Visit to a maker of 1U and 2U servers. They want a second source for an NVMe solid-state drive in the E3.S format, complete with the carrier that fits their own cage. Volume is 200,000 a year.

**Use**
- 1.6 TB usable, for mixed reading and writing. Data that the drive has acknowledged must survive a sudden loss of supply.
- Technicians swap drives from the cold aisle with the server running: one hand, no tools, no loose parts.
- Two status lights must be told apart from the front.

**What it fits**
- Drive outline, mounting holes and light openings to SFF-TA-1008 E3.S: 76 x 112.75 mm, 7.5 mm thick, never over 7.7 mm.
- 1C card edge to SFF-TA-1002, signals to SFF-TA-1009. The slot gives 12 V and 25 W at most.
- Bays repeat every 9.3 mm. The cage guides take a 1.8 mm rail on each side of the drive.
- The left cage wall has a fixed bar, 1.0 x 1.2 mm in section and 0.1 to 0.3 mm outside the rail, to push and pull against.

**Targets**
- Plugging in takes up to 50 N at the connector. The hand should need no more than 40 N.
- Release by one finger at 3 to 10 N. The grip must then come out at least 8 mm by itself, with the drive still plugged in.
- The grip must stay clear by itself while the drive slides in, lying flat or standing on edge.
- When shut, nothing stands more than 10 mm in front of the drive's front face.
- Complete mass 170 g at most.
- Case no hotter than 70 °C on average in sustained work, with 35 °C air meeting the bay at 3 m/s, front to rear.
- The row of fronts must stay electrically closed from drive to drive. The server has to pass EN 55032 Class A.

**Price**
They expect case, carrier and latch together, without electronics, at about 9 US dollars a drive.

The designer's answer:

Sizes run from the middle of the drive's front face: x to the right, y to the rear, z up.

## What the bay and the hand ask for

Three things govern. The case has 7.5 mm for two shells, a board, chips and heat paths. The connector needs 50 N while the hand may give only 40 N. The gap to the next drive is under 2 mm, and it must carry the cooling air and be closed electrically at the front.

## Filling 7.5 mm

**1. All large chips go on top of the board.** The stack is:

| Layer | mm |
|---|---|
| Cover roof | 1.2 |
| Chips and pads | 3.05 |
| Board | 1.57 |
| Gap below | 0.58 |
| Base | 1.1 |

Flash on both faces would shorten the layout. But the 2.2 mm controller, the board, 1.35 mm flash below and both shells add up to 7.42 mm. That leaves 0.08 mm for two thermal pads, so it loses.

**2. Eight 256 GB flash packages in two rows of four.** They hold 2,048 GB raw. The part above 1.6 TB is spare area for mixed writing.

**3. Capacitors carry the drive through a supply loss.** Twelve of 68 µF at 28 V hold ½ x 816 µF x 28² = 0.32 J. At 17 W that is an estimated 17 ms after losses, in which the acknowledged data must reach the flash; the time they need is still to be worked out.

**4. A deep cover and a flat base, both die cast in aluminium A380.** Milling the hollow from solid 200,000 times a year does not fit the price aim. Folded sheet would need inserts for the M3 mounting threads, which a casting carries in its own bosses. Zinc would cast well too, but the base plate alone is 73.6 x 110.35 x 1.1 mm = 8.9 cm³. At 3.9 g/cm³ more than aluminium it adds 35 g and takes the calculated mass from 144 to 179 g, over the limit.

**5. Screws from both sides.** Four M2 x 6 screws at the corners clamp the board between cover and base bosses. The squeezed pads push the shells apart in the middle, so four M2 x 5 screws from below pull on cover posts that pass through the board.

## Getting 17 W out of a closed case

**6. Soft pads into both shells.** The gap filler conducts 3 W/m K. The controller gives 7 W through 19 x 19 mm and a 0.85 mm gap: 7 x 0.00085 / (3 x 0.000361) = 5.5 K if all of it goes up. A second pad leads heat from the board under the controller into the base. Pads are squeezed by 15 to 29%, which takes up differences in chip height. The host's air runs outside the case, in the 1.8 mm between neighbouring drives.

## Turning a thumb into 50 N

**7. A lever, not a pull tab.** A tab passes the full 50 N to the hand and misses the 40 N limit. The lever turns at x = -37.1. Its hook bears on the cage bar 4.3 mm from the pivot, and its tip is 62.9 mm away on the other side. The plug's share at the tip is 50 x 4.3 / 62.9 = 3.4 N.

**8. The lever is cast in zinc.** At the hook's neck, about 4.7 x 1.5 mm, the moment is 50 N x 2.0 mm = 100 N mm and the stress about 57 MPa. The 0.4 mm fillet may raise that by half, to 86 MPa. Die-cast zinc yields at about 220 MPa, a PC-ABS moulding at about 55 MPa.

**9. A slanted heel stands in front of the hook.** Pulling the lever presses the heel on the bar's front and unplugs the drive. The heel stands clear of the bar when shut, so the freed lever can spring out first, by an estimated 10 degrees or 11 mm at the tip.

**10. A torsion spring round the lever's pin opens it.** It has an estimated 2.4 N mm left at the 68 degree stop. The lever's weight makes about 1.9 N mm with the drive on edge and the hinge up.

**11. A rocking button holds the lever shut.** Its lip overlaps the lever's arm by 0.85 mm. A press of 14 degrees moves the lip 1.05 mm sideways and the button's end 2.4 mm inward. The lever pulls on the lip along a line that passes within 0.6 mm of the button's pivot, so plug load hardly turns it. The spring acts 4.1 mm from that pivot and the finger up to 9.8 mm, so 3 to 10 N at the end means 7 to 24 N of spring force.

**12. The two pivots share one design of headed stainless pin.** The lever's pin carries 50 + 3.4 = 53 N in two walls, 14 MPa in shear.

## A frame round the drive

**13. One zinc casting makes front rail and side rails.** It is 7.6 mm high with the 1.8 mm rails that the guides ask for. A bent sheet frame would need separate lugs, stops, spring seat and pegs. Two pegs enter the drive's front holes and two M3 screws hold its sides. The rail is hollow, so latch and springs work inside it and the lever's face lies 9.0 mm in front of the drive.

## Closing the front between neighbours

**14. A shield of stainless spring strip, 0.05 mm thick.** Eight fingers above and eight below stand about 5.45 mm from the middle plane. Half the bay pitch is 4.65 mm, so each is pressed in 0.8 mm, at an estimated 890 MPa. Full-hard 301 yields at about 965 MPa, too close for an estimate, so a harder temper must be specified. Stress in a bent strip rises with thickness: 0.1 mm would reach about 1,780 MPa and stay bent. Six leaves press on the drive's bare front.

**15. Two clear light pipes in a black holder.** Its divider reaches forward into the lever's slot, and a rib in the cover stands between the lamps, to keep the colours apart.

## Making it 200,000 times a year

- **Frame, lever:** zinc die casting, pin holes drilled in line, black paint. Needs draft and slides.
- **Cover, base:** aluminium die casting, drilled and tapped, conversion coat so that they stay conductive.
- **Button, holder:** injection moulded PC-ABS V0. **Light pipes:** clear PC, gated away from the optical faces.
- **Shield:** progressive die. **Springs:** coiled or bent from 301 wire. **Pins:** cold headed.
- **Pads, labels:** cut with a steel-rule die, so plain outlines with round corners.
- **Board:** ten layers, reflow soldered.
- **Bought:** chips, power modules, M2 and M3 screws with locking patch.

## Putting it together

1. Put button and button spring into the frame; fit the pin from below and flare its tail.
2. Put the torsion spring into the lever, the lever into its lugs, and set the second pin.
3. Insert the holder and light pipes from behind, then snap on the shield, side finger first.
4. Stick a pad on the base and lay the soldered board on it.
5. Stick the other pads in the cover, close it, and drive four screws from above and four from below. Add the labels.
6. Tilt the drive onto the pegs, swing it down before the rear tab and fit both side screws.

## Check against the brief

| Target | Verdict |
|---|---|
| E3.S outline, 7.7 mm at most | Outline met: 76 x 112.75 mm. Places of holes and light openings to be checked against the standard. Thickness not shown: 7.5 mm drawn, 7.6 over the seal labels. Pad pressure may bulge the case by about 0.1 mm, and casting tolerance adds to it; to be measured, with softer pads if it passes 7.7 |
| 1C card edge | Thickness met: 1.57 mm. Width of 18.5 mm, reach of 7.5 mm and signals to be compared with the standards. Flash and DRAM buses, clock and minor rails are still to be laid on the board |
| 1.6 TB | Met: 2,048 GB raw |
| Data kept at supply loss | To be tested; 17 ms estimated |
| 25 W | Met in sustained work: 17 W. Peaks to be tested |
| Guides and 9.3 mm pitch | Met: 1.8 mm rails, 7.6 mm frame, fingers sprung |
| Bar in the cage wall | Play of hook and heel on it to be tested in a gauge cage |
| Closing at 40 N | To be tested; the plug takes 3.4 N, the button's ramp adds to it |
| Release at 3 to 10 N | To be tested; spring force to be worked out for a press nearer the pivot too |
| Grip out 8 mm | To be tested; 11 mm estimated |
| Grip stays clear | To be tested; 2.4 against 1.9 N mm is a thin margin, so the spring needs more preload, or thicker wire in fewer turns |
| One hand, no tools | Met: press, then pull. Pins are flared and the drive stays screwed in, so nothing comes loose |
| 10 mm in front | Met: 9.0 mm |
| 170 g | To be weighed; 144 g calculated, without the capacitors, the smaller power modules and the board's copper |
| Case at 70 °C | To be tested; 58 °C estimated |
| Two distinct lights | To be tested by eye |
| Fronts closed electrically, EN 55032 Class A | To be tested in the server |
| 9 dollars | Not costed, quotes are needed; served by castings, mouldings, strip and die-cut pads |

Still open: the shield has a side finger on the right only, because hinge and hook fill the left end. A contact must be added there, on the shield or on the cage wall; the buyer is to be asked whether the wall can carry it. The case is not sealed against dust or water.

design.py (build123d, millimetres) builds the pieces and their assembly, and ends with product, the parts list, where each made piece names the folder of its shop programs. Its other words: bodies: what moves as one, the first standing still; joins: how the copies of a body hold; joints: a tree, each at 0 in the pose drawn; after: joints that move first; holds_by: the pair that keeps a setting, or hand, or load; flexible: thin and springy; stops: copies that meet at the end of a range; springs: their two ends; order: each copy with the way it comes from, and how far; show: about six seconds of the product at work; stands: false if it is held, hung or bolted down; mounted: what a wall, door or bench holds; set: formed after fitting; part_of: the larger machine; yearly: how many are made in a year; spec: the ratings, loads, sizes and flows of such a product; turn: leaves its place by turning; tools: tool points with their payload.

FILE: design.py
"""E3.S NVMe solid-state drive in a hot-swap carrier. Sizes run from the middle of the drive's front face."""
from math import cos, radians, sin, tan

from build123d import *


# Drive case, to SFF-TA-1008 E3.S
DRIVE_W, DRIVE_L, DRIVE_H = 76, 112.75, 7.5
CASE_CORNER, CASE_EDGE, CASE_DRAFT = 1.5, 0.9, 0.5
COVER_T, FLOOR_T, WALL_T, RIM_T, CORE_DRAFT = 1.2, 1.1, 1.7, 1.1, 3
TOP = DRIVE_H / 2
CEILING, FLOOR = TOP - COVER_T, FLOOR_T - TOP
LEDGE = FLOOR + 0.2  # clear of the base at the corners, so that the screws there always clamp the board
SEAM_Y, SEAM_W, SEAM_BITE = (20, 92), 1.2, 0.04  # lands that the base screws draw onto the ledge
SCREW_X, SCREW_INSET = 28, 8
CASE_SCREWS = [(x, y) for y in (SCREW_INSET, DRIVE_L - SCREW_INSET) for x in (-SCREW_X, SCREW_X)]
DISH_D, DISH_DEPTH = 8, 0.9
CASE_THREAD, CASE_SCREW_L, CASE_HEAD_D = 2, 6, 4.5
BOSS_D, SPIGOT_D, SPIGOT_TOP, SOCKET_TOP, RIB_T, BEARER_Y = 6.5, 4, 0.3, 0.6, 1.4, (14, 60)
BASE_SCREWS = [(x, y) for y in (37, 70) for x in (-22, 22)]  # they tie the shells together against the pads' pressure
BASE_SCREW_L, BASE_SINK, TIE_D, TIE_HOLE_D, TIE_THREAD_L, TIE_DRILL_D, TIE_DRILL_L = 5, 0.05, 4, 4.5, 4, 1.6, 4.6
MOUNT_THREAD, SIDE_HOLE_Y = 3, 105.5
FRONT_HOLE_X, FRONT_BOSS_X, FRONT_BOSS_L, SIDE_BOSS_X, SIDE_BOSS_W = 33, 30.2, 4, 33.2, 6.4
LIGHT_X, LIGHT_PITCH, APERTURE_D = 10.75, 8, 1.8
LIGHTS = [LIGHT_X - LIGHT_PITCH / 2, LIGHT_X + LIGHT_PITCH / 2]
LABEL_W, LABEL_L, LABEL_Y, LABEL_T, LABEL_MARGIN, LABEL_SINK = 44, 23, 14.5, 0.1, 0.8, 0.2
SEAL_W, SEAL_L, SEAL_CORNER, LABEL_CORNER = 10, 13, 0.5, 1
PLAY = 0.1  # a side, round cast and moulded pieces

# Board, with an SFF-TA-1002 1C card edge
BOARD_T, BOARD_TOP, BOARD_INSET, BOARD_HOLE_D = 1.57, -0.5, 2.1, 4.2
BOARD_Z = BOARD_TOP - BOARD_T
EDGE_X, EDGE_W, EDGE_END, NOTCH_GAP = 12, 18.5, DRIVE_L + 7.5, 0.3  # the tab enters a 1C receptacle that is 23.88 long outside
NOTCH_W = EDGE_W + 1
CONTROLLER_AT, CONTROLLER_W, CONTROLLER_H = (EDGE_X, 86), 19, 2.2
CORE_MODULE_AT, CORE_MODULE_W = (-8, CONTROLLER_AT[1]), 9  # as high as the controller, whose pad it shares
FLASH_W, FLASH_L, FLASH_H, FLASH_PITCH, FLASH_ROWS = 12, 18, 1.35, 16, (24.5, 49.5)
FLASHES = [((i - 1.5) * FLASH_PITCH, y) for y in FLASH_ROWS for i in range(4)]
DRAM_X, DRAM_W, DRAM_L, DRAM_H, DRAM_PITCH = 28.5, 7.5, 13, 1.2, 15
DRAMS = [(DRAM_X, CONTROLLER_AT[1] + s * DRAM_PITCH / 2) for s in (-1, 1)]
BACKUP_CAPACITORS = [(x, 67 + 5 * row) for x, first in ((-30.7, 0), (-21.4, 2)) for row in range(first, 7)]
SWITCH_AT, BACKUP_MODULE_AT, FLASH_MODULE_AT, DRAM_MODULE_AT = (-18.6, 106.2), (-11.5, 68), (-2.5, 68), (11, 68)

# Thermal pads, squeezed by 29, 15, 18 and 23%
CONTROLLER_PAD_T, FLASH_PAD_T, DRAM_PAD_T, BASE_PAD_T, PAD_CORNER = 1.2, 2, 2.25, 0.75, 1
HOT_X = (CORE_MODULE_AT[0] - CORE_MODULE_W / 2, CONTROLLER_AT[0] + CONTROLLER_W / 2)
HOT_AT, HOT_W = (sum(HOT_X) / 2, CONTROLLER_AT[1]), HOT_X[1] - HOT_X[0]

# Carrier frame
FRAME_H, RAIL_T, RAIL_END, DRAFT = 7.6, 1.8, 114.8, 1.5
INNER = DRIVE_W / 2
RAIL_X, OUTER = INNER + PLAY, INNER + PLAY + RAIL_T
TAB_W, TAB_T, ROOT_R = 2.8, 1.7, 1.2
SHIELD_T = 0.05  # the fingers stay elastic in E3.S bays, 9.3 apart or more
FRONT, BACK, LAND = -6.5, -SHIELD_T, 3.5  # the front rail; LAND is its half height under the shield
WEB_HALF, RELIEF, SLOPE_Y, SLOPE_DROP = 1.8, 0.55, -4, 0.35  # the rail falls away from the fingers' roots and tips
BARB_W, BARB_H, BARB_Y = 2, 0.3, (-0.75, -1.45)
PAD_W, PAD_BACK, CORNER_X = 5.2, -2.2, 34.4
CHANNEL_H, CHANNEL_BACK, CHANNEL_END = 5.1, -1.3, 37.6
PEG_D, PEG_L, POCKET_H, POCKET_X, POCKET_END, POCKET_STEP = 2.2, 2.6, 3.5, -37.5, 1.3, -0.3
WINDOW_H, WINDOW_FRONT, WINDOW_BACK = 3.5, -2.8, 6.5
SIDE_HEAD_D, SIDE_HEAD_H, SIDE_SCREW_L, SIDE_BORE_D = 5.6, 0.8, 5, 3.4
PIT_D, PIT_Y, PIT_Z, PIT_DEPTH = 1.5, SIDE_HOLE_Y - 4.2, 2.1, 0.6
DENT_AT, DENT_L, DENT_W = ((CORNER_X + OUTER) / 2, -2.4), 3, 1.8

# Pivots; each pin's hollow tail is flared into a countersink in the frame's top wall
LEVER_PIN, BUTTON_PIN, LUG_R = (-37.1, -4), (28.6, -3.7), 2.8
PIN_D, PIN_HOLE_D, PIN_BORE_D, PIN_TAIL_D = 1.55, 1.6, 1.65, 2.3
PIN_HOLLOW_D, PIN_HOLLOW_L = 1.1, 1.1  # as on a semi-tubular rivet, so that the shank keeps its size when the tail is set
PIN_HEAD_D, PIN_HEAD_H, PIN_SINK = 2.3, 0.45, 0.45
PIN_L = FRAME_H - PIN_SINK
LEVER_SWING, BUTTON_SWING = 68, 14

# Lever and button; hook and heel mesh with a bar 1 x 1.2 in the cage's wall, 0.1 to 0.3 off the rail, and move the drive by 4
FACE, FACE_T, FACE_H, FACE_BEVEL = -9, 2, 7.4, 0.8
FACE_BACK = FACE + FACE_T
LEVER_X, BUTTON_X = (-40.4, 25.8), (26.8, 38.4)
RECESS_X, RECESS_H, RECESS_DEPTH = (-35.8, -5.2), 4.6, 0.5
SLOT_W, SLOT_H = 11.2, 2.1
HOOK_NOSE, HOOK_R, HOOK_H, HOOK_LEAN, HOOK_BACK, HOOK_ROOT = Vector(-4.3, -0.4), 0.8, 3, 33, 1.3, 3.3  # from the lever's pin
HEEL_X, HEEL_LEAN = -2.7, 45  # the heel stands clear of the bar, so that the freed lever springs out far enough for a finger
HUB_R, HUB_H, HUB_FILLET, COIL_ROOM_R, COIL_ROOM_H = 2.5, 4.8, 0.4, 1.65, 2.7
GUSSET_L, GUSSET_ROOT, GUSSET_TIP, NECK_TURN = 56, 4, 0.4, -0.6
ARM_H, ARM_W, ARM_BACK, ARM_RAMP, ARM_TIP_R = 2.8, 1.6, -5.1, 28, 0.1
LIP_Y, LIP_RAMP, CATCH, CATCH_SLOPE, TIP_ROOM = -7.8, 17, 0.85, 0.3, 0.7
BUTTON_BORE_D, BUTTON_HUB_R, BUTTON_HUB_H, WEB_H, STOP_REACH, STOP_T = 1.75, 2, 4.6, 2.4, 3.8, 1.1
STOP_Y = BUTTON_PIN[1] + STOP_T

# Springs
SPRING_D, SPRING_WIRE, SPRING_L, SPRING_SLANT, POST_D, POST_L = 2.5, 0.45, 5.6, 40, 1.4, 1.2
SEAT_DEPTH, PIP_L = 1.4, 0.45
SPRING_WAY = Vector(cos(radians(SPRING_SLANT)), sin(radians(SPRING_SLANT)))
BUTTON_SEAT = Vector(32.2, -6)
FRAME_SEAT = BUTTON_SEAT + SPRING_WAY * SPRING_L
COIL_R, COIL_WIRE, COIL_PITCH, LEG_SPLAY = 1.4, 0.35, 0.36, 12
COIL_ANGLE = 6 * 360 + 180 - 2 * LEG_SPLAY
FRAME_LEG, LEVER_LEG = [(abs(y - LEVER_PIN[1]) - COIL_WIRE / 2 - COIL_R * cos(radians(LEG_SPLAY))) / sin(radians(LEG_SPLAY))
                        for y in (CHANNEL_BACK, FACE_BACK)]

# Light pipes and their holder
PIPE_W, PIPE_H, PIPE_TIP, PIPE_DRAFT, DIVIDER_W = 1.95, 1.25, FACE + 0.3, 0.75, 5.6
COLLAR_W, COLLAR_H, COLLAR_T, PIPE_PLAY = 2.1, 2.2, 1, 0.15
HOLDER_W, HOLDER_H, HOLDER_L, HOLDER_WALL = 13.2, 4.3, 4, 1.1
VESTIGE = 0.5  # room for the stub of a gate, on a collar's side and on the holder's right side
COLLAR_ROOM, HOLDER_ROOM = COLLAR_W + 2 * VESTIGE, (LIGHT_X - HOLDER_W / 2 - PLAY, LIGHT_X + HOLDER_W / 2 + PLAY + VESTIGE)
KEY_W, KEY_T, KEY_TOP = 5.2, BACK - CHANNEL_BACK, 4.5

# EMI shield; each path runs along the middle of the strip, with the bend radius at each corner
FINGER_W, FINGER_PITCH, FINGER_COUNT, SIDE_FINGER_W = 3.6, 9.2, 8, 3.2
FINGERS = [(i - (FINGER_COUNT - 1) / 2) * FINGER_PITCH for i in range(FINGER_COUNT)]
GAPS = [x + FINGER_PITCH / 2 for x in FINGERS[:-1]]
KEY_X, BARBS = GAPS[4], GAPS[1::4]
FLANGES = [x for x in GAPS if x != KEY_X]
WEB_Y, FLANGE_Z, BEND_R, CROWN_R = -SHIELD_T / 2, LAND + SHIELD_T / 2, 0.45, 1.5
WEB_END, SLIT, PEG_HOLE_D, LIGHT_HOLE_D = 35.4, 0.3, 2.4, 2
FLANGE_W = FINGER_PITCH - FINGER_W - 2 * SLIT
FINGER_PATH, FINGER_RADII = [(WEB_Y, 0), (WEB_Y, 3.8), (-2.75, 5.75), (-5.6, 3.8)], [CROWN_R, CROWN_R]  # y, z
FLANGE_PATH, FLANGE_RADII = [(WEB_Y, 0), (WEB_Y, FLANGE_Z), (PAD_BACK + PLAY, FLANGE_Z)], [BEND_R]
SIDE_PATH = [(WEB_END, WEB_Y), (38.5, WEB_Y), (RAIL_X, -2.5), (39.6, -2.5), (40.8, 2.2), (RAIL_X, 5.9)]  # x, y
SIDE_RADII = [BEND_R, BEND_R, BEND_R, CROWN_R]
CONTACT_PATH, CONTACT_RADII = [(-1.6, WEB_Y), (-0.4, WEB_Y), (1.3, 0.55)], [6]  # drawn free; the drive presses it flat
CONTACT_W, CONTACT_WINDOW, EYE_Y = 2.2, (CONTACT_PATH[0][0], 1.7), (BARB_Y[0] + PLAY, BARB_Y[1] - PLAY / 2)
MID_Z = 5.45  # the lower fingers reach the floor
STANDING, HANGING = (Align.CENTER, Align.CENTER, Align.MIN), (Align.CENTER, Align.CENTER, Align.MAX)


def span(x0, x1, y0, y1, radius=0, mode=Mode.ADD):
    """A rectangle between four sides, in the open sketch."""
    with Locations(((x0 + x1) / 2, (y0 + y1) / 2)):
        if radius:
            RectangleRounded(abs(x1 - x0), abs(y1 - y0), radius, mode=mode)
        else:
            Rectangle(abs(x1 - x0), abs(y1 - y0), mode=mode)


def across(y):
    """The upright plane at y; it faces the front."""
    return Plane.XZ.offset(-y)


def flank(side, x):
    """The upright plane at x on one side, about the side screw; it faces outward."""
    return Plane((side * x, SIDE_HOLE_Y, 0), x_dir=(0, 1, 0), z_dir=(side, 0, 0))


def below(z):
    """The plane at z about each base screw; it faces down."""
    return [Plane((x, y, z), z_dir=(0, 0, -1)) for x, y in BASE_SCREWS]


def make_cover(drilled=True):
    with BuildPart() as cover:
        with BuildSketch(Plane.XY.offset(-TOP)):
            span(-INNER, INNER, 0, DRIVE_L, CASE_CORNER)
        extrude(amount=DRIVE_H, taper=CASE_DRAFT)
        fillet(cover.faces().sort_by(Axis.Z)[-1].edges(), CASE_EDGE)
        with BuildSketch(Plane.XY.offset(TOP)), Locations((0, LABEL_Y)):
            RectangleRounded(LABEL_W + 2 * LABEL_MARGIN, LABEL_L + 2 * LABEL_MARGIN, 1.5)
        extrude(amount=-LABEL_SINK, taper=30, mode=Mode.SUBTRACT)
        # rebate for the base, and the hollow
        with BuildSketch(Plane.XY.offset(-TOP)):
            span(RIM_T - INNER, INNER - RIM_T, RIM_T, DRIVE_L - RIM_T, 0.8)
        extrude(amount=LEDGE + TOP, taper=DRAFT, mode=Mode.SUBTRACT)
        with BuildSketch(Plane.XY.offset(LEDGE)):
            span(WALL_T - INNER, INNER - WALL_T, WALL_T, DRIVE_L - WALL_T, 1)
        extrude(amount=CEILING - LEDGE, taper=CORE_DRAFT, mode=Mode.SUBTRACT)
        fillet([e for e in cover.edges() if abs(e.center().Z - CEILING) < 0.01], 0.5)
        # a boss behind each mounting hole
        with BuildSketch(Plane.XY.offset(CEILING)):
            for s in (-1, 1):
                span(s * FRONT_BOSS_X, s * (INNER - 0.4), 0.4, FRONT_BOSS_L, 0.8)
                span(s * SIDE_BOSS_X, s * (INNER - 0.4), SIDE_HOLE_Y - SIDE_BOSS_W / 2, SIDE_HOLE_Y + SIDE_BOSS_W / 2, 0.8)
        extrude(amount=LEDGE - CEILING, taper=CORE_DRAFT)
        # notch for the card edge, and a rib that screens the two lamps from each other
        with BuildSketch(across(DRIVE_L)), Locations((EDGE_X, -TOP)):
            Trapezoid(NOTCH_W, BOARD_TOP + NOTCH_GAP + TOP, 90 - CORE_DRAFT, align=(Align.CENTER, Align.MIN))
        extrude(amount=2 * WALL_T, mode=Mode.SUBTRACT)
        with BuildSketch(Plane.XY.offset(CEILING)):
            span(LIGHT_X - RIB_T / 2, LIGHT_X + RIB_T / 2, RIM_T, SCREW_INSET)
        extrude(amount=BOARD_TOP + PLAY - CEILING, taper=CORE_DRAFT)
        # under each dish a boss presses the board onto the base
        with Locations(*[(x, y, BOARD_TOP) for x, y in CASE_SCREWS]):
            Cone(BOSS_D / 2, DISH_D / 2 + 0.3, CEILING - BOARD_TOP, align=STANDING)
            Cone(SPIGOT_D / 2 + PLAY, SPIGOT_D / 2, SOCKET_TOP - BOARD_TOP, align=STANDING, mode=Mode.SUBTRACT)
        with Locations(*[(x, y, TOP - DISH_DEPTH) for x, y in CASE_SCREWS]):
            Cone(DISH_D / 2 - DISH_DEPTH, DISH_D / 2, DISH_DEPTH, align=STANDING, mode=Mode.SUBTRACT)
            CounterSinkHole(CASE_THREAD / 2 + 0.2, CASE_HEAD_D / 2, counter_sink_angle=90)
        # a post for each base screw reaches through the board
        with BuildSketch(Plane.XY.offset(BOARD_Z)), Locations(*BASE_SCREWS):
            Circle(TIE_D / 2)
        extrude(amount=CEILING - BOARD_Z, taper=-CORE_DRAFT)
        if drilled:  # the four mounting holes and two LED apertures that SFF-TA-1008 asks for
            with Locations(across(0)):
                with Locations((-FRONT_HOLE_X, 0), (FRONT_HOLE_X, 0)):
                    Hole(MOUNT_THREAD / 2, FRONT_BOSS_L + 0.5)
                with Locations(*[(x, 0) for x in LIGHTS]):
                    Hole(APERTURE_D / 2, WALL_T + 0.5)
            with Locations(flank(-1, INNER), flank(1, INNER)):
                Hole(MOUNT_THREAD / 2, INNER - SIDE_BOSS_X + 0.5)
            with Locations(*below(BOARD_Z)):
                Hole(CASE_THREAD / 2, TIE_THREAD_L)
                Hole(TIE_DRILL_D / 2, TIE_DRILL_L)
    return cover.part


def make_base(drilled=True):
    inset = RIM_T + PLAY
    with BuildPart() as base:
        with BuildSketch(Plane.XY.offset(-TOP)):
            span(inset - INNER, INNER - inset, inset, DRIVE_L - inset, 0.8)
        extrude(amount=FLOOR_T, taper=DRAFT)
        # a tongue fills the notch under the card edge, clear of its copper
        with BuildSketch(Plane.XY.offset(-TOP)):
            span(EDGE_X - NOTCH_W / 2 + PLAY, EDGE_X + NOTCH_W / 2 - PLAY, DRIVE_L - WALL_T, DRIVE_L)
        extrude(amount=BOARD_Z - NOTCH_GAP + TOP, taper=CORE_DRAFT)
        # two ribs bear the board on its ground plane against the pads' pressure
        with BuildSketch(Plane.XY.offset(FLOOR)):
            for x in (-FLASH_PITCH, FLASH_PITCH):
                span(x - RIB_T / 2, x + RIB_T / 2, *BEARER_Y, 0.5)
        extrude(amount=BOARD_Z - FLOOR, taper=CORE_DRAFT)
        # a land along each side closes the seam, metal on metal
        with BuildSketch(Plane.XY.offset(FLOOR)):
            for s in (-1, 1):
                span(s * (INNER - inset - 0.05), s * (INNER - inset - SEAM_W), *SEAM_Y)
        extrude(amount=LEDGE + SEAM_BITE - FLOOR, taper=CORE_DRAFT)
        # bosses carry the board, and spigots at the corners locate it and the cover
        for d, z0, z1, places in ((BOSS_D, FLOOR, BOARD_Z, CASE_SCREWS + BASE_SCREWS), (SPIGOT_D, BOARD_Z, SPIGOT_TOP, CASE_SCREWS)):
            with BuildSketch(Plane.XY.offset(z0)), Locations(*places):
                Circle(d / 2)
            extrude(amount=z1 - z0, taper=DRAFT)
        if drilled:
            with Locations(*CASE_SCREWS):
                Hole(CASE_THREAD / 2)
            with Locations(*below(-TOP)):
                CounterSinkHole(CASE_THREAD / 2 + 0.2, CASE_HEAD_D / 2 + BASE_SINK, counter_sink_angle=90)
    return base.part


def make_board():
    side, rear, gap = INNER - BOARD_INSET, DRIVE_L - BOARD_INSET, BOARD_INSET - WALL_T
    with BuildPart() as board:
        with BuildSketch() as outline:
            span(-side, side, FRONT_BOSS_L + gap, SIDE_HOLE_Y - SIDE_BOSS_W / 2 - gap)
            span(gap - FRONT_BOSS_X, FRONT_BOSS_X - gap, BOARD_INSET, rear)
            span(gap - SIDE_BOSS_X, SIDE_BOSS_X - gap, SCREW_INSET, rear)
            span(EDGE_X - EDGE_W / 2, EDGE_X + EDGE_W / 2, rear, EDGE_END)
            fillet(outline.vertices(), 0.8)
            with Locations(*CASE_SCREWS):
                Circle(BOARD_HOLE_D / 2, mode=Mode.SUBTRACT)
            with Locations(*BASE_SCREWS):
                Circle(TIE_HOLE_D / 2, mode=Mode.SUBTRACT)
        extrude(amount=BOARD_T)
    return board.part


def slab(w, l, h, radius=0):
    with BuildPart() as part:
        with BuildSketch():
            span(-w / 2, w / 2, -l / 2, l / 2, radius)
        extrude(amount=h)
    return part.part


def make_controller():
    return slab(CONTROLLER_W, CONTROLLER_W, CONTROLLER_H)


def make_flash():
    return slab(FLASH_W, FLASH_L, FLASH_H)


def make_dram():
    return slab(DRAM_W, DRAM_L, DRAM_H)


def make_core_module():
    return slab(CORE_MODULE_W, CORE_MODULE_W, CONTROLLER_H)


def make_controller_pad():
    return slab(HOT_W, CONTROLLER_W, CONTROLLER_PAD_T, PAD_CORNER)


def make_base_pad():
    return slab(HOT_W, CONTROLLER_W, BASE_PAD_T, PAD_CORNER)


def make_dram_pad():
    return slab(DRAM_W, DRAM_PITCH + DRAM_L, DRAM_PAD_T, PAD_CORNER)


def make_flash_pad():
    return slab(3 * FLASH_PITCH + FLASH_W, FLASH_L, FLASH_PAD_T, PAD_CORNER)


def make_label():
    return slab(LABEL_W, LABEL_L, LABEL_T, LABEL_CORNER)


def make_seal_label():
    return slab(SEAL_W, SEAL_L, LABEL_T, SEAL_CORNER)


def drafted(plan, height, draft=1):
    """A plan raised to a height that tapers from the front toward the rear."""
    with BuildPart() as core:
        with BuildSketch(across(FACE_BACK)):
            Rectangle(3 * OUTER, height)
        extrude(amount=2 * FACE_BACK, taper=draft)
        extrude(plan, amount=height, both=True, mode=Mode.INTERSECT)
    return core.part


def channel(height, setback):
    """The front rail's hollow; it leaves the button's stop standing, and ends setback before the spring's seat."""
    with BuildSketch() as plan:
        span(-OUTER - 1, CHANNEL_END, FACE_BACK, CHANNEL_BACK)
        span(BUTTON_PIN[0] - STOP_REACH - 0.4, BUTTON_PIN[0] - BUTTON_HUB_R - 0.4, STOP_Y, 0, mode=Mode.SUBTRACT)
        with Locations(Location(FRAME_SEAT, SPRING_SLANT)):
            span(-setback, 5, -5, 5, mode=Mode.SUBTRACT)
    return drafted(plan.sketch, height)

def hook_pocket():
    """The window in the left rail that takes the whole hook; its slanted side stops the open lever."""
    with BuildSketch() as plan:
        span(-OUTER - 1, POCKET_X, LEVER_PIN[1], POCKET_END)
        with Locations(Location(LEVER_PIN, -LEVER_SWING)):
            span(HOOK_NOSE.X, 0, -HOOK_BACK, HOOK_BACK)
    return drafted(plan.sketch, POCKET_H) + drafted(split(plan.sketch, across(POCKET_STEP), mode=Mode.PRIVATE), CHANNEL_H)


def make_frame(drilled=True):
    with BuildPart() as frame:
        # side rails with the rear tab, the hinge lug, the corner block and the pads between the fingers
        with BuildSketch() as plan:
            span(-OUTER, -RAIL_X, LEVER_PIN[1], RAIL_END)
            span(-RAIL_X, TAB_W - RAIL_X, RAIL_END - TAB_T, RAIL_END)
            span(RAIL_X, OUTER, FRONT, RAIL_END)
            span(-OUTER, LEVER_PIN[0] + LUG_R, LEVER_PIN[1], BACK)
            with Locations(LEVER_PIN):
                Circle(LUG_R)
            span(CORNER_X, OUTER, FRONT, BACK)
            with Locations(*[(x, 0) for x in GAPS]):
                span(-PAD_W / 2, PAD_W / 2, FRONT, PAD_BACK)
            fillet([plan.vertices().sort_by_distance((s * RAIL_X, BACK))[0] for s in (-1, 1)], ROOT_R)
        extrude(amount=FRAME_H / 2, both=True, taper=DRAFT)
        fillet([e for e in frame.edges() if abs(e.center().Z) > LAND and e.center().Y > RAIL_END - 0.5], 1)
        fillet([e for e in frame.edges() if abs(e.center().Z) > LAND and e.length > DRIVE_L / 2 and abs(e.center().X) > RAIL_X + 1], 0.3)
        # front rail, with four barbs for the shield's flanges
        lean = tan(radians(DRAFT))
        half = [(BACK - lean * WEB_HALF, WEB_HALF), (BACK - RELIEF, LAND), (SLOPE_Y, LAND), (FRONT + lean * LAND, LAND - SLOPE_DROP)]
        with BuildSketch(Plane.YZ.offset(LEVER_PIN[0])):
            Polygon((BACK, 0), *half, (FRONT, 0), *[(y, -z) for y, z in half[::-1]], align=None)
        extrude(amount=CHANNEL_END - LEVER_PIN[0])
        with BuildSketch(*[Plane.YZ.offset(x) for x in BARBS]):
            Polygon((BARB_Y[0], LAND), (BARB_Y[1], LAND + BARB_H), (BARB_Y[1], LAND), align=None)
            mirror(about=Plane.XZ)
        extrude(amount=BARB_W / 2, both=True)
        # the slant on which the pressed button lands
        with BuildSketch(), Locations(Location(BUTTON_PIN, BUTTON_SWING)):
            span(0, 15, -10, FACE_BACK - BUTTON_PIN[1])
        extrude(amount=FRAME_H, both=True, mode=Mode.SUBTRACT)
        # channel, spring pocket with its pip, and the hook's window
        add([channel(CHANNEL_H, SEAT_DEPTH), channel(SPRING_D + 4 * PLAY, 0), hook_pocket()], mode=Mode.SUBTRACT)
        with Locations(Plane(FRAME_SEAT, z_dir=-SPRING_WAY)):
            Cone(POST_D / 2, 0.1, PIP_L, align=STANDING)
        # window and keyway for the light pipe holder, and two pegs for the drive
        with BuildSketch(across(CHANNEL_BACK)):
            span(*HOLDER_ROOM, -HOLDER_H / 2 - PLAY, HOLDER_H / 2 + PLAY)
        extrude(amount=CHANNEL_BACK, mode=Mode.SUBTRACT)
        with BuildSketch():
            span(KEY_X - KEY_W / 2 - PLAY, KEY_X + KEY_W / 2 + PLAY, BACK - KEY_T, 0)
        extrude(amount=FRAME_H, mode=Mode.SUBTRACT)
        with BuildSketch(across(2 * BACK)), Locations((-FRONT_HOLE_X, 0), (FRONT_HOLE_X, 0)):
            Circle(PEG_D / 2)
        extrude(amount=2 * BACK - PEG_L, taper=CORE_DRAFT)
        # window for the side finger, and a dent above and below in the corner block
        with BuildSketch(Plane.YZ.offset(RAIL_X)):
            span(WINDOW_FRONT, WINDOW_BACK, -WINDOW_H / 2, WINDOW_H / 2, 0.3)
        extrude(amount=RAIL_T, mode=Mode.SUBTRACT)
        with BuildSketch():
            span(RAIL_X - ROOT_R, RAIL_X, BACK, WINDOW_BACK)
        extrude(amount=WINDOW_H / 2, both=True, mode=Mode.SUBTRACT)
        for s in (-1, 1):
            with BuildSketch(Plane.XY.offset(s * FRAME_H / 2)), Locations(DENT_AT):
                SlotOverall(DENT_L, DENT_W)
            extrude(amount=-s * PIT_DEPTH, taper=10, mode=Mode.SUBTRACT)
            # seat for the side screw, with two pits before it
            with Locations(flank(s, OUTER)):
                CounterBoreHole(SIDE_BORE_D / 2, SIDE_HEAD_D / 2 + 0.3, SIDE_HEAD_H, RAIL_T + 0.1)
            with Locations(*[Plane((s * OUTER, PIT_Y, z), z_dir=(s, 0, 0)) for z in (-PIT_Z, PIT_Z)]):
                Hole(PIT_D / 2, PIT_DEPTH)
        # each pin's head lies sunk in the underside
        with BuildSketch(Plane.XY.offset(-FRAME_H / 2)), Locations(LEVER_PIN, BUTTON_PIN):
            Circle(PIN_HEAD_D / 2 + 0.1)
        extrude(amount=PIN_SINK, mode=Mode.SUBTRACT)
        if drilled:
            with Locations(*[(*pin, FRAME_H / 2) for pin in (LEVER_PIN, BUTTON_PIN)]):
                CounterSinkHole(PIN_HOLE_D / 2, PIN_TAIL_D / 2, counter_sink_angle=90)
    return frame.part


def face_bar(x0, x1):
    """The bevelled front plate that lever and button share."""
    with BuildPart() as bar:
        with BuildSketch(across(FACE_BACK)):
            span(x0, x1, -FACE_H / 2, FACE_H / 2)
        extrude(amount=FACE_T, taper=DRAFT)
        chamfer(bar.faces().sort_by(Axis.Y)[0].edges().filter_by(Axis.X), FACE_BEVEL)
        ends = bar.faces().sort_by(Axis.X)
        fillet([e for e in ends[0].edges() + ends[-1].edges() if e.center().Y < FACE_BACK - 0.1], 0.4)
    return bar.part


def hook_plan():
    """About the lever's pin: a round nose on a neck that leans forward, so that it bears squarely on the cage's bar."""
    front, back = [HOOK_NOSE + Vector(0, side * HOOK_R).rotate(Axis.Z, lean) for side, lean in ((-1, HOOK_LEAN), (1, 45))]
    root = (-COIL_ROOM_R, front.Y - (COIL_ROOM_R + front.X) * tan(radians(HOOK_LEAN)))
    knee = (back.X + HOOK_BACK - back.Y, HOOK_BACK)
    with BuildSketch() as plan:
        with BuildLine():
            Polyline(front, root, (-COIL_ROOM_R, HOOK_BACK), knee, back)
            ThreePointArc(back, HOOK_NOSE - (HOOK_R, 0), front)
        make_face()
        fillet(plan.vertices().sort_by_distance(knee)[0], HOOK_R)
    return plan.sketch


def catch_at(x):
    """The point at x on the slanted face where the button's lip holds the lever's arm."""
    return (x, LIP_Y - CATCH_SLOPE * (x - BUTTON_X[0]))


def make_lever(drilled=True):
    tip, plate = catch_at(BUTTON_X[0] + CATCH), FACE_BACK - LEVER_PIN[1]
    heel = [Vector(HEEL_X, plate) + Vector(along, 0).rotate(Axis.Z, HEEL_LEAN) for along in (HUB_R, 0)]
    with BuildPart() as lever:
        add(face_bar(*LEVER_X))
        with BuildSketch(across(FACE)):
            span(*RECESS_X, -RECESS_H / 2, RECESS_H / 2, 1)
        extrude(amount=-RECESS_DEPTH, taper=10, mode=Mode.SUBTRACT)
        with BuildSketch(across(FACE)), Locations((LIGHT_X, 0)):
            RectangleRounded(SLOT_W, SLOT_H, 0.4)
        extrude(amount=-FACE_T, taper=CORE_DRAFT, mode=Mode.SUBTRACT)
        # two ears that run out into gussets, with the spring between them; the slanted heel before the hook pushes the drive out
        with BuildSketch(mode=Mode.PRIVATE) as hub, Locations(LEVER_PIN):
            add(hook_plan())
            span(-OUTER, -HOOK_ROOT, plate, HUB_R, mode=Mode.SUBTRACT)
            Circle(HUB_R)
            Polygon(*heel, (GUSSET_L, plate), (GUSSET_L, plate + GUSSET_TIP), (0, plate + GUSSET_ROOT), align=None)
            fillet([v for v in hub.vertices() if abs((Vector(v) - LEVER_PIN).length - HUB_R) < 0.01], HUB_FILLET)
        add(drafted(hub.sketch, HUB_H))
        with BuildSketch(mode=Mode.PRIVATE) as room, Locations(LEVER_PIN):
            Polygon((-COIL_ROOM_R, LUG_R), (-COIL_ROOM_R, NECK_TURN), (0, plate), (GUSSET_L, plate), (GUSSET_L, LUG_R), align=None)
            span(-LUG_R, 0, HOOK_BACK, LUG_R)
        add(drafted(room.sketch, COIL_ROOM_H, -1), mode=Mode.SUBTRACT)
        # the hook that bears on the cage
        with BuildSketch(), Locations(LEVER_PIN):
            add(hook_plan())
        extrude(amount=HOOK_H / 2, both=True)
        # locking arm: a ramp behind that runs right out to the slanted catch in front
        root = LEVER_X[1] - ARM_W
        with BuildSketch() as arm:
            Polygon((root, FACE_BACK), catch_at(root + 1), tip, (tip[0] - (ARM_BACK - tip[1]) * tan(radians(ARM_RAMP)), ARM_BACK), (root + 0.3, ARM_BACK), align=None)
            fillet(arm.vertices().sort_by_distance(tip)[0], ARM_TIP_R)
        extrude(amount=ARM_H / 2, both=True)
        if drilled:
            with Locations(LEVER_PIN):
                Hole(PIN_BORE_D / 2)
    return lever.part


def make_button():
    notch, lip = BUTTON_X[0] + CATCH + 0.3, Vector(catch_at(BUTTON_X[0]))
    ramp = lip + Vector(0, -FACE_T).rotate(Axis.Z, LIP_RAMP)
    seat = [BUTTON_SEAT + SPRING_WAY.rotate(Axis.Z, 90) * d for d in (-1.5, 1.3)]
    with BuildPart() as button:
        add(face_bar(LEVER_X[1], BUTTON_X[1]))
        # the plate's plan: a ramp up to the lip that holds the lever's arm, and room for the tips of the last fingers
        with BuildSketch():
            Polygon(lip, ramp, (OUTER, ramp.Y), (OUTER, FACE_BACK), (notch, FACE_BACK), catch_at(notch), align=None)
            with Locations((FINGERS[-1], FACE_BACK)):
                Rectangle(FINGER_W + 2 * SLIT, 2 * TIP_ROOM, mode=Mode.SUBTRACT)
        extrude(amount=FACE_H / 2 + PLAY, both=True, taper=1, mode=Mode.INTERSECT)
        # web with the spring seat, hub with the stop arm, and spring post
        with BuildSketch():
            Polygon((notch, LIP_Y), (seat[0].X, LIP_Y), *[(p.X, p.Y) for p in seat], BUTTON_PIN, (notch, BUTTON_PIN[1]), align=None)
        extrude(amount=WEB_H / 2, both=True)
        with BuildSketch(), Locations(BUTTON_PIN):
            Circle(BUTTON_HUB_R)
            span(-STOP_REACH, 0, 0, STOP_T)
        extrude(amount=BUTTON_HUB_H / 2, both=True, taper=1)
        with Locations(Plane(BUTTON_SEAT, z_dir=SPRING_WAY)):
            Cone(POST_D / 2, POST_D / 2 - 0.2, POST_L, align=STANDING)
        with Locations(BUTTON_PIN):
            Hole(BUTTON_BORE_D / 2)
    return button.part


def make_pin():
    with BuildPart() as pin:
        Cylinder(PIN_D / 2, PIN_L, align=STANDING)
        Cylinder(PIN_HEAD_D / 2, PIN_HEAD_H, align=HANGING)
        with Locations((0, 0, PIN_L)):
            Cone(PIN_D / 2, PIN_TAIL_D / 2, (PIN_TAIL_D - PIN_D) / 2, align=HANGING)
            CounterSinkHole(PIN_HOLLOW_D / 2, (PIN_HOLLOW_D + PIN_TAIL_D - PIN_D) / 2, PIN_HOLLOW_L, counter_sink_angle=90)
    return pin.part


def make_button_spring():
    with BuildPart() as spring:
        Cylinder(SPRING_D / 2, SPRING_L, align=STANDING)
        Hole(SPRING_D / 2 - SPRING_WIRE)
    return spring.part


def lever_spring_path():
    height = COIL_PITCH * COIL_ANGLE / 360
    with BuildLine() as path:
        coil = Helix(COIL_PITCH, height, COIL_R, center=(0, 0, -height / 2))
        Line(coil @ 0 - (coil % 0) * FRAME_LEG, coil @ 0)
        Line(coil @ 1, coil @ 1 + (coil % 1) * LEVER_LEG)
    return path.wire()


def make_lever_spring():
    path = lever_spring_path()
    with BuildPart() as spring:
        with BuildSketch(Plane(path @ 0, z_dir=path % 0)):
            Circle(COIL_WIRE / 2)
        sweep(path=path)
    return spring.part


def make_light_pipe():
    with BuildPart() as pipe:
        with BuildSketch(across(BACK - COLLAR_T)):
            RectangleRounded(PIPE_W, PIPE_H, 0.3)
        extrude(amount=BACK - COLLAR_T - PIPE_TIP, taper=PIPE_DRAFT)
        with BuildSketch(across(BACK)):
            RectangleRounded(COLLAR_W, COLLAR_H, 0.3)
        extrude(amount=COLLAR_T, taper=PIPE_DRAFT)
    return pipe.part


def make_holder():
    with BuildPart() as holder:
        with BuildSketch(across(BACK)), Locations((LIGHT_X, 0)):
            Rectangle(HOLDER_W, HOLDER_H)
        extrude(amount=HOLDER_L, taper=1)
        # the key stands up between two fingers, and the divider reaches into the lever's slot
        with BuildSketch(across(BACK)):
            span(KEY_X - KEY_W / 2, KEY_X + KEY_W / 2, 0, KEY_TOP, 0.3)
        extrude(amount=KEY_T, taper=1)
        with BuildSketch(across(BACK - HOLDER_L)), Locations((LIGHT_X, 0)):
            Rectangle(DIVIDER_W, PIPE_H)
        extrude(amount=BACK - HOLDER_L - PIPE_TIP, taper=PIPE_DRAFT)
        fillet(holder.faces().filter_by(Plane.XZ).sort_by(Axis.Y)[1].inner_wires()[0].edges().filter_by(Axis.X), 0.4)
        # seats for the pipes, and a core between them
        for w, h, y, depth in ((COLLAR_ROOM, COLLAR_H, BACK, COLLAR_T), (PIPE_W, PIPE_H, BACK - COLLAR_T, HOLDER_L - COLLAR_T)):
            with BuildSketch(across(y)), Locations(*[(x, 0) for x in LIGHTS]):
                RectangleRounded(w + PIPE_PLAY, h + PIPE_PLAY, 0.3)
            extrude(amount=depth, taper=PIPE_DRAFT, mode=Mode.SUBTRACT)
        with BuildSketch(across(BACK)), Locations((LIGHT_X, 0)):
            RectangleRounded(LIGHT_PITCH - COLLAR_ROOM - 2 * HOLDER_WALL, HOLDER_H - 2 * HOLDER_WALL, 0.4)
        extrude(amount=HOLDER_L - HOLDER_WALL, taper=1, mode=Mode.SUBTRACT)
    return holder.part


def strip(path, radii):
    """The section of the shield's strip along a path with rounded corners."""
    with BuildSketch() as section:
        with BuildLine():
            FilletPolyline(*path, radius=radii)
        trace(line_width=SHIELD_T)
    return section.sketch


def make_shield():
    finger, flange = strip(FINGER_PATH, FINGER_RADII), strip(FLANGE_PATH, FLANGE_RADII)
    side_finger, contact = strip(SIDE_PATH, SIDE_RADII), strip(CONTACT_PATH, CONTACT_RADII)
    with BuildPart() as shield:
        for section, places, width in ((finger, FINGERS, FINGER_W), (flange, FLANGES, FLANGE_W)):
            with BuildSketch(*[Plane.YZ.offset(x) for x in places]):
                add(section)
            extrude(amount=width / 2, both=True)
        # eyes in the flanges snap over the frame's barbs
        with BuildSketch(), Locations(*[(x, 0) for x in BARBS]):
            span(-BARB_W / 2 - PLAY, BARB_W / 2 + PLAY, *EYE_Y)
        extrude(amount=FRAME_H, mode=Mode.SUBTRACT)
        mirror(about=Plane.XY)
        with BuildSketch():
            add(side_finger)
        extrude(amount=SIDE_FINGER_W / 2, both=True)
        # the web, with openings for the pegs and the light, and six leaves that press on the drive's bare front
        with BuildSketch(across(0)):
            Rectangle(2 * WEB_END, 2 * WEB_HALF)
        extrude(amount=SHIELD_T)
        with BuildSketch(across(0)):
            with Locations((-FRONT_HOLE_X, 0), (FRONT_HOLE_X, 0)):
                Circle(PEG_HOLE_D / 2)
            with Locations(*[(x, 0) for x in LIGHTS]):
                Circle(LIGHT_HOLE_D / 2)
            with Locations(*[(x, 0) for x in FLANGES]):
                span(*CONTACT_WINDOW, -CONTACT_W / 2 - SLIT, CONTACT_W / 2 + SLIT)
        extrude(amount=1, mode=Mode.SUBTRACT)
        with BuildSketch(), Locations(*[(x, 0) for x in FLANGES]):
            add(contact)
        extrude(amount=CONTACT_W / 2, both=True)
    return shield.part


def six_lobe(d):
    with BuildSketch() as socket:
        Circle(d / 2)
        with PolarLocations(0.56 * d, 6):
            Circle(0.2 * d, mode=Mode.SUBTRACT)
    return socket.sketch


def make_side_screw():
    with BuildPart() as screw:
        Cylinder(SIDE_HEAD_D / 2, SIDE_HEAD_H, align=STANDING)
        fillet(screw.edges().sort_by(Axis.Z)[-1], 0.3)
        Cylinder(MOUNT_THREAD / 2, SIDE_SCREW_L, align=HANGING)
        with BuildSketch(Plane.XY.offset(SIDE_HEAD_H)):
            add(six_lobe(2.4))
        extrude(amount=-1.2, mode=Mode.SUBTRACT)
    return screw.part


def make_case_screw(length=CASE_SCREW_L):
    with BuildPart() as screw:
        Cone(CASE_THREAD / 2, CASE_HEAD_D / 2, (CASE_HEAD_D - CASE_THREAD) / 2, align=HANGING)
        Cylinder(CASE_THREAD / 2, length, align=HANGING)
        with BuildSketch():
            RegularPolygon(0.65, 6, major_radius=False)
        extrude(amount=-0.8, mode=Mode.SUBTRACT)
    return screw.part


def at(x=0, y=0, z=0):
    """A point of the product, whose middle plane lies MID_Z above the floor."""
    return [x, y, z + MID_Z]

if __name__ == "__main__":
    level = Pos(at())
    coil = Pos(at(*LEVER_PIN)) * Rot(Z=90 + LEG_SPLAY)
    pin, pipe, flash, flash_pad, seal = make_pin(), make_light_pipe(), make_flash(), make_flash_pad(), make_seal_label()
    case_screw, base_screw, side_screw, dram = make_case_screw(), make_case_screw(BASE_SCREW_L), make_side_screw(), make_dram()
    assembly = Compound(children=[
        level * make_frame(),  # Frame-1
        level * make_lever(),  # Lever-1
        level * make_button(),  # Latch button-1
        *[Pos(at(*p, PIN_SINK - FRAME_H / 2)) * pin for p in (LEVER_PIN, BUTTON_PIN)],  # Pivot pin
        coil * make_lever_spring(),  # Lever spring-1
        level * Plane(BUTTON_SEAT, z_dir=SPRING_WAY).location * make_button_spring(),  # Button spring-1
        level * make_holder(),  # Light pipe holder-1
        *[Pos(at(x)) * pipe for x in LIGHTS],  # Light pipe
        level * make_shield(),  # EMI shield-1
        *[level * flank(s, OUTER - SIDE_HEAD_H).location * side_screw for s in (-1, 1)],  # Side screw
        level * make_base(),  # Drive base-1
        level * make_cover(),  # Drive cover-1
        Pos(at(z=BOARD_Z)) * make_board(),  # Board-1
        Pos(at(*CONTROLLER_AT, BOARD_TOP)) * make_controller(),  # Controller-1
        *[Pos(at(*p, BOARD_TOP)) * flash for p in FLASHES],  # Flash package
        *[Pos(at(*p, BOARD_TOP)) * dram for p in DRAMS],  # DRAM package
        Pos(at(*CORE_MODULE_AT, BOARD_TOP)) * make_core_module(),  # Core module-1
        Pos(at(*HOT_AT, CEILING - CONTROLLER_PAD_T)) * make_controller_pad(),  # Controller thermal pad-1
        Pos(at(DRAM_X, CONTROLLER_AT[1], CEILING - DRAM_PAD_T)) * make_dram_pad(),  # DRAM thermal pad-1
        Pos(at(*HOT_AT, FLOOR)) * make_base_pad(),  # Base thermal pad-1
        *[Pos(at(0, y, CEILING - FLASH_PAD_T)) * flash_pad for y in FLASH_ROWS],  # Flash thermal pad
        *[Pos(at(*p, TOP - DISH_DEPTH)) * case_screw for p in CASE_SCREWS],  # Case screw
        *[level * seat.location * base_screw for seat in below(BASE_SINK - TOP)],  # Base screw
        Pos(at(0, LABEL_Y, TOP - LABEL_SINK)) * make_label(),  # Label-1
        *[Pos(at(*p, TOP)) * seal for p in CASE_SCREWS[::3]],  # Seal label
    ])

UP, DOWN, AHEAD, BEHIND = [0, 0, 1], [0, 0, -1], [0, -1, 0], [0, 1, 0]
CHIPS = ["Controller-1", "Core module-1", "DRAM package-1", "DRAM package-2", *[f"Flash package-{i + 1}" for i in range(len(FLASHES))]]
PADS = ["Controller thermal pad-1", "DRAM thermal pad-1", "Flash thermal pad-1", "Flash thermal pad-2"]
LABELS = ["Label-1", "Seal label-1", "Seal label-2"]
LEG_TIPS = [at(*(Vector(LEVER_PIN) + (lever_spring_path() @ end).rotate(Axis.Z, 90 + LEG_SPLAY))) for end in (0, 1)]
product = {
    "name": "E3.S NVMe solid-state drive in a hot-swap carrier",
    "yearly": 200000,
    "pieces": {
        "Frame": {"folder": "frame", "material": "zinc", "finish": "#2b2b2b paint"},
        "Lever": {"folder": "lever", "material": "zinc", "finish": "#2b2b2b paint"},
        "Latch button": {"folder": "button", "material": "PC-ABS V0", "finish": "#2b2b2b plastic"},
        "Pivot pin": {"folder": "pin", "material": "stainless steel 304", "finish": "stainless steel", "set": True},
        "Lever spring": {"folder": "lever_spring", "material": "stainless spring steel 301", "finish": "stainless steel", "flexible": True},
        "Button spring": {"folder": "button_spring", "material": "stainless spring steel 301", "finish": "stainless steel"},
        "Light pipe holder": {"folder": "holder", "material": "PC-ABS V0", "finish": "#2b2b2b plastic"},
        "Light pipe": {"folder": "light_pipe", "material": "PC", "finish": "clear"},
        "EMI shield": {"folder": "shield", "material": "stainless spring steel 301", "finish": "stainless steel", "flexible": True},
        "Side screw": {"bought": "wafer head screw M3x5, six-lobe T8, with locking patch", "material": "steel", "finish": "nickel",
                       "threads": [{"male": True, "d": MOUNT_THREAD, "pitch": 0.5, "from": [0, 0, 0], "to": [0, 0, -SIDE_SCREW_L]}]},
        "Drive base": {"folder": "base", "material": "aluminium A380", "finish": "aluminium"},
        "Drive cover": {"folder": "cover", "material": "aluminium A380", "finish": "aluminium"},
        "Board": {"folder": "board", "material": "FR4", "finish": "green plastic"},  # low-loss laminate; flash and DRAM buses, clock and minor rails are not laid
        "Controller": {"bought": "NVMe PCIe 5.0 controller chip, BGA 19 x 19, 7 W", "finish": "black plastic", "grams": 2.5},
        "Flash package": {"bought": "TLC NAND flash chip 256 GB, BGA 12 x 18, 0.8 W", "finish": "black plastic", "grams": 0.6},
        "DRAM package": {"bought": "DDR4 memory chip 8 Gb, BGA 7.5 x 13, 0.5 W", "finish": "black plastic", "grams": 0.3},
        "Core module": {"bought": "step-down power module, 12 V to 0.8 V at 10 A, BGA 9 x 9 x 2.2, 0.9 W", "finish": "black plastic", "grams": 0.7},
        "Controller thermal pad": {"folder": "controller_pad", "material": "silicone", "finish": "#8fa3b8 plastic"},  # ultra-soft gap filler of 3 W/m K
        "Flash thermal pad": {"folder": "flash_pad", "material": "silicone", "finish": "#8fa3b8 plastic"},  # the same gap filler
        "DRAM thermal pad": {"folder": "dram_pad", "material": "silicone", "finish": "#8fa3b8 plastic"},  # the same gap filler
        "Base thermal pad": {"folder": "base_pad", "material": "silicone", "finish": "#8fa3b8 plastic"},  # the same gap filler
        "Case screw": {"bought": "ISO10642 M2x6 with locking patch", "finish": "nickel"},
        "Base screw": {"bought": "ISO10642 M2x5 with locking patch", "finish": "nickel"},
        "Label": {"folder": "label", "material": "PET", "finish": "white plastic"},
        "Seal label": {"folder": "seal_label", "material": "PET", "finish": "white plastic"},
    },
    "bodies": {"frame": ["Frame-1"], "lever": ["Lever-1"], "button": ["Latch button-1"]},
    "joins": [["Pivot pin-1", "Frame-1", "stake"], ["Pivot pin-2", "Frame-1", "stake"], ["EMI shield-1", "Frame-1", "snap"],
              *[[chip, "Board-1", "solder"] for chip in CHIPS], ["Base thermal pad-1", "Drive base-1", "glue"],
              *[[stuck, "Drive cover-1", "glue"] for stuck in PADS + LABELS]],  # the pads cling by their own tack
    "joints": [
        {"name": "button", "type": "hinge", "on": "frame", "moves": "button", "at": at(*BUTTON_PIN), "axis": UP, "range": [0, BUTTON_SWING]},
        {"name": "lever", "type": "hinge", "on": "frame", "moves": "lever", "at": at(*LEVER_PIN), "axis": DOWN, "range": [0, LEVER_SWING],
         "after": {"button": BUTTON_SWING}, "holds_by": ["Latch button-1", "Lever-1"]},  # in closing, its ramp rocks the button
    ],
    "stops": [{"joint": "button", "at": 0, "between": ["Latch button-1", "Frame-1"]},
              {"joint": "button", "at": BUTTON_SWING, "between": ["Latch button-1", "Frame-1"]},
              {"joint": "lever", "at": LEVER_SWING, "between": ["Lever-1", "Frame-1"]}],
    "springs": [{"copy": "Button spring-1", "from": ["button", at(*BUTTON_SEAT)], "to": ["frame", at(*FRAME_SEAT)]},
                {"copy": "Lever spring-1", "from": ["frame", LEG_TIPS[0]], "to": ["lever", LEG_TIPS[1]]}],
    "order": [
        {"put": ["Frame-1"]},
        {"group": "latch", "steps": [{"put": ["Latch button-1"]}, {"put": ["Button spring-1"], "from": list(SPRING_WAY), "travel": 10}]},
        {"put": ["@latch"], "path": [list(SPRING_WAY * -1.5), [0, -12, 0]]},
        {"put": ["Pivot pin-2"], "from": DOWN, "travel": 10},
        {"group": "handle", "steps": [{"put": ["Lever-1"]}, {"put": ["Lever spring-1"], "from": BEHIND, "travel": 10}]},
        {"put": ["@handle"], "path": [[-1, 0, 0], [0, -12, 0]]},
        {"put": ["Pivot pin-1"], "from": DOWN, "travel": 10},
        {"put": ["Light pipe holder-1"], "from": BEHIND, "travel": 12},
        {"put": ["Light pipe-1", "Light pipe-2"], "from": BEHIND, "travel": 12},
        {"put": ["EMI shield-1"], "from": BEHIND, "travel": 12},  # its side finger is hooked through the window first
        {"group": "drive", "steps": [
            {"put": ["Drive base-1"]},
            {"put": ["Base thermal pad-1"], "from": UP, "travel": 10},
            {"group": "card", "steps": [{"put": ["Board-1"]}, {"put": CHIPS, "from": UP, "travel": 10}]},
            {"put": ["@card"], "from": UP, "travel": 15},
            {"group": "lid", "steps": [{"put": ["Drive cover-1"]}, {"put": PADS, "from": DOWN, "travel": 10}]},
            {"put": ["@lid"], "from": UP, "travel": 15},
            {"put": [f"Case screw-{i + 1}" for i in range(len(CASE_SCREWS))], "from": UP, "travel": 10},
            {"put": [f"Base screw-{i + 1}" for i in range(len(BASE_SCREWS))], "from": DOWN, "travel": 10},
            {"put": LABELS, "from": UP, "travel": 10}]},
        {"put": ["@drive"], "turn": {"at": at(z=TOP), "axis": [1, 0, 0], "angle": 4.5}, "path": [[0, 4, 0.3], [0, 0, 20]]},
        {"put": ["Side screw-1"], "from": [-1, 0, 0], "travel": 10},
        {"put": ["Side screw-2"], "from": [1, 0, 0], "travel": 10},
    ],
    "show": [{"light": True, "seconds": 1}, {"move": {"button": BUTTON_SWING}, "seconds": 0.6}, {"move": {"lever": LEVER_SWING}, "seconds": 1},
             {"move": {"button": 0}, "seconds": 0.6}, {"move": {"lever": 5}, "seconds": 1.5}, {"move": {"button": BUTTON_SWING}, "seconds": 0.3},
             {"move": {"lever": 0}, "seconds": 0.4}, {"move": {"button": 0}, "seconds": 0.3}],
    "stands": False, "mounted": ["Frame-1"], "part_of": "server",
    "spec": {"mates": [["Drive cover-1", "E3.S"]], "volts": 12, "watts": 17, "grams": 144,
             "air": {"in": AHEAD, "watts": 17, "rise": 15, "m_s": 3},  # the host's air meets the bay at 3 m/s; 0.94 l/s of it passes outside the closed case, in the gap to the next drive
             "loads": [{"on": "Lever-1", "newtons": 50, "way": BEHIND, "at": at(*(HOOK_NOSE + LEVER_PIN - (0, HOOK_R)))}],  # mating force on the hook
             "swap": {"pull": AHEAD, "grip": "Lever-1", "release": "button", "tools": False}},
}
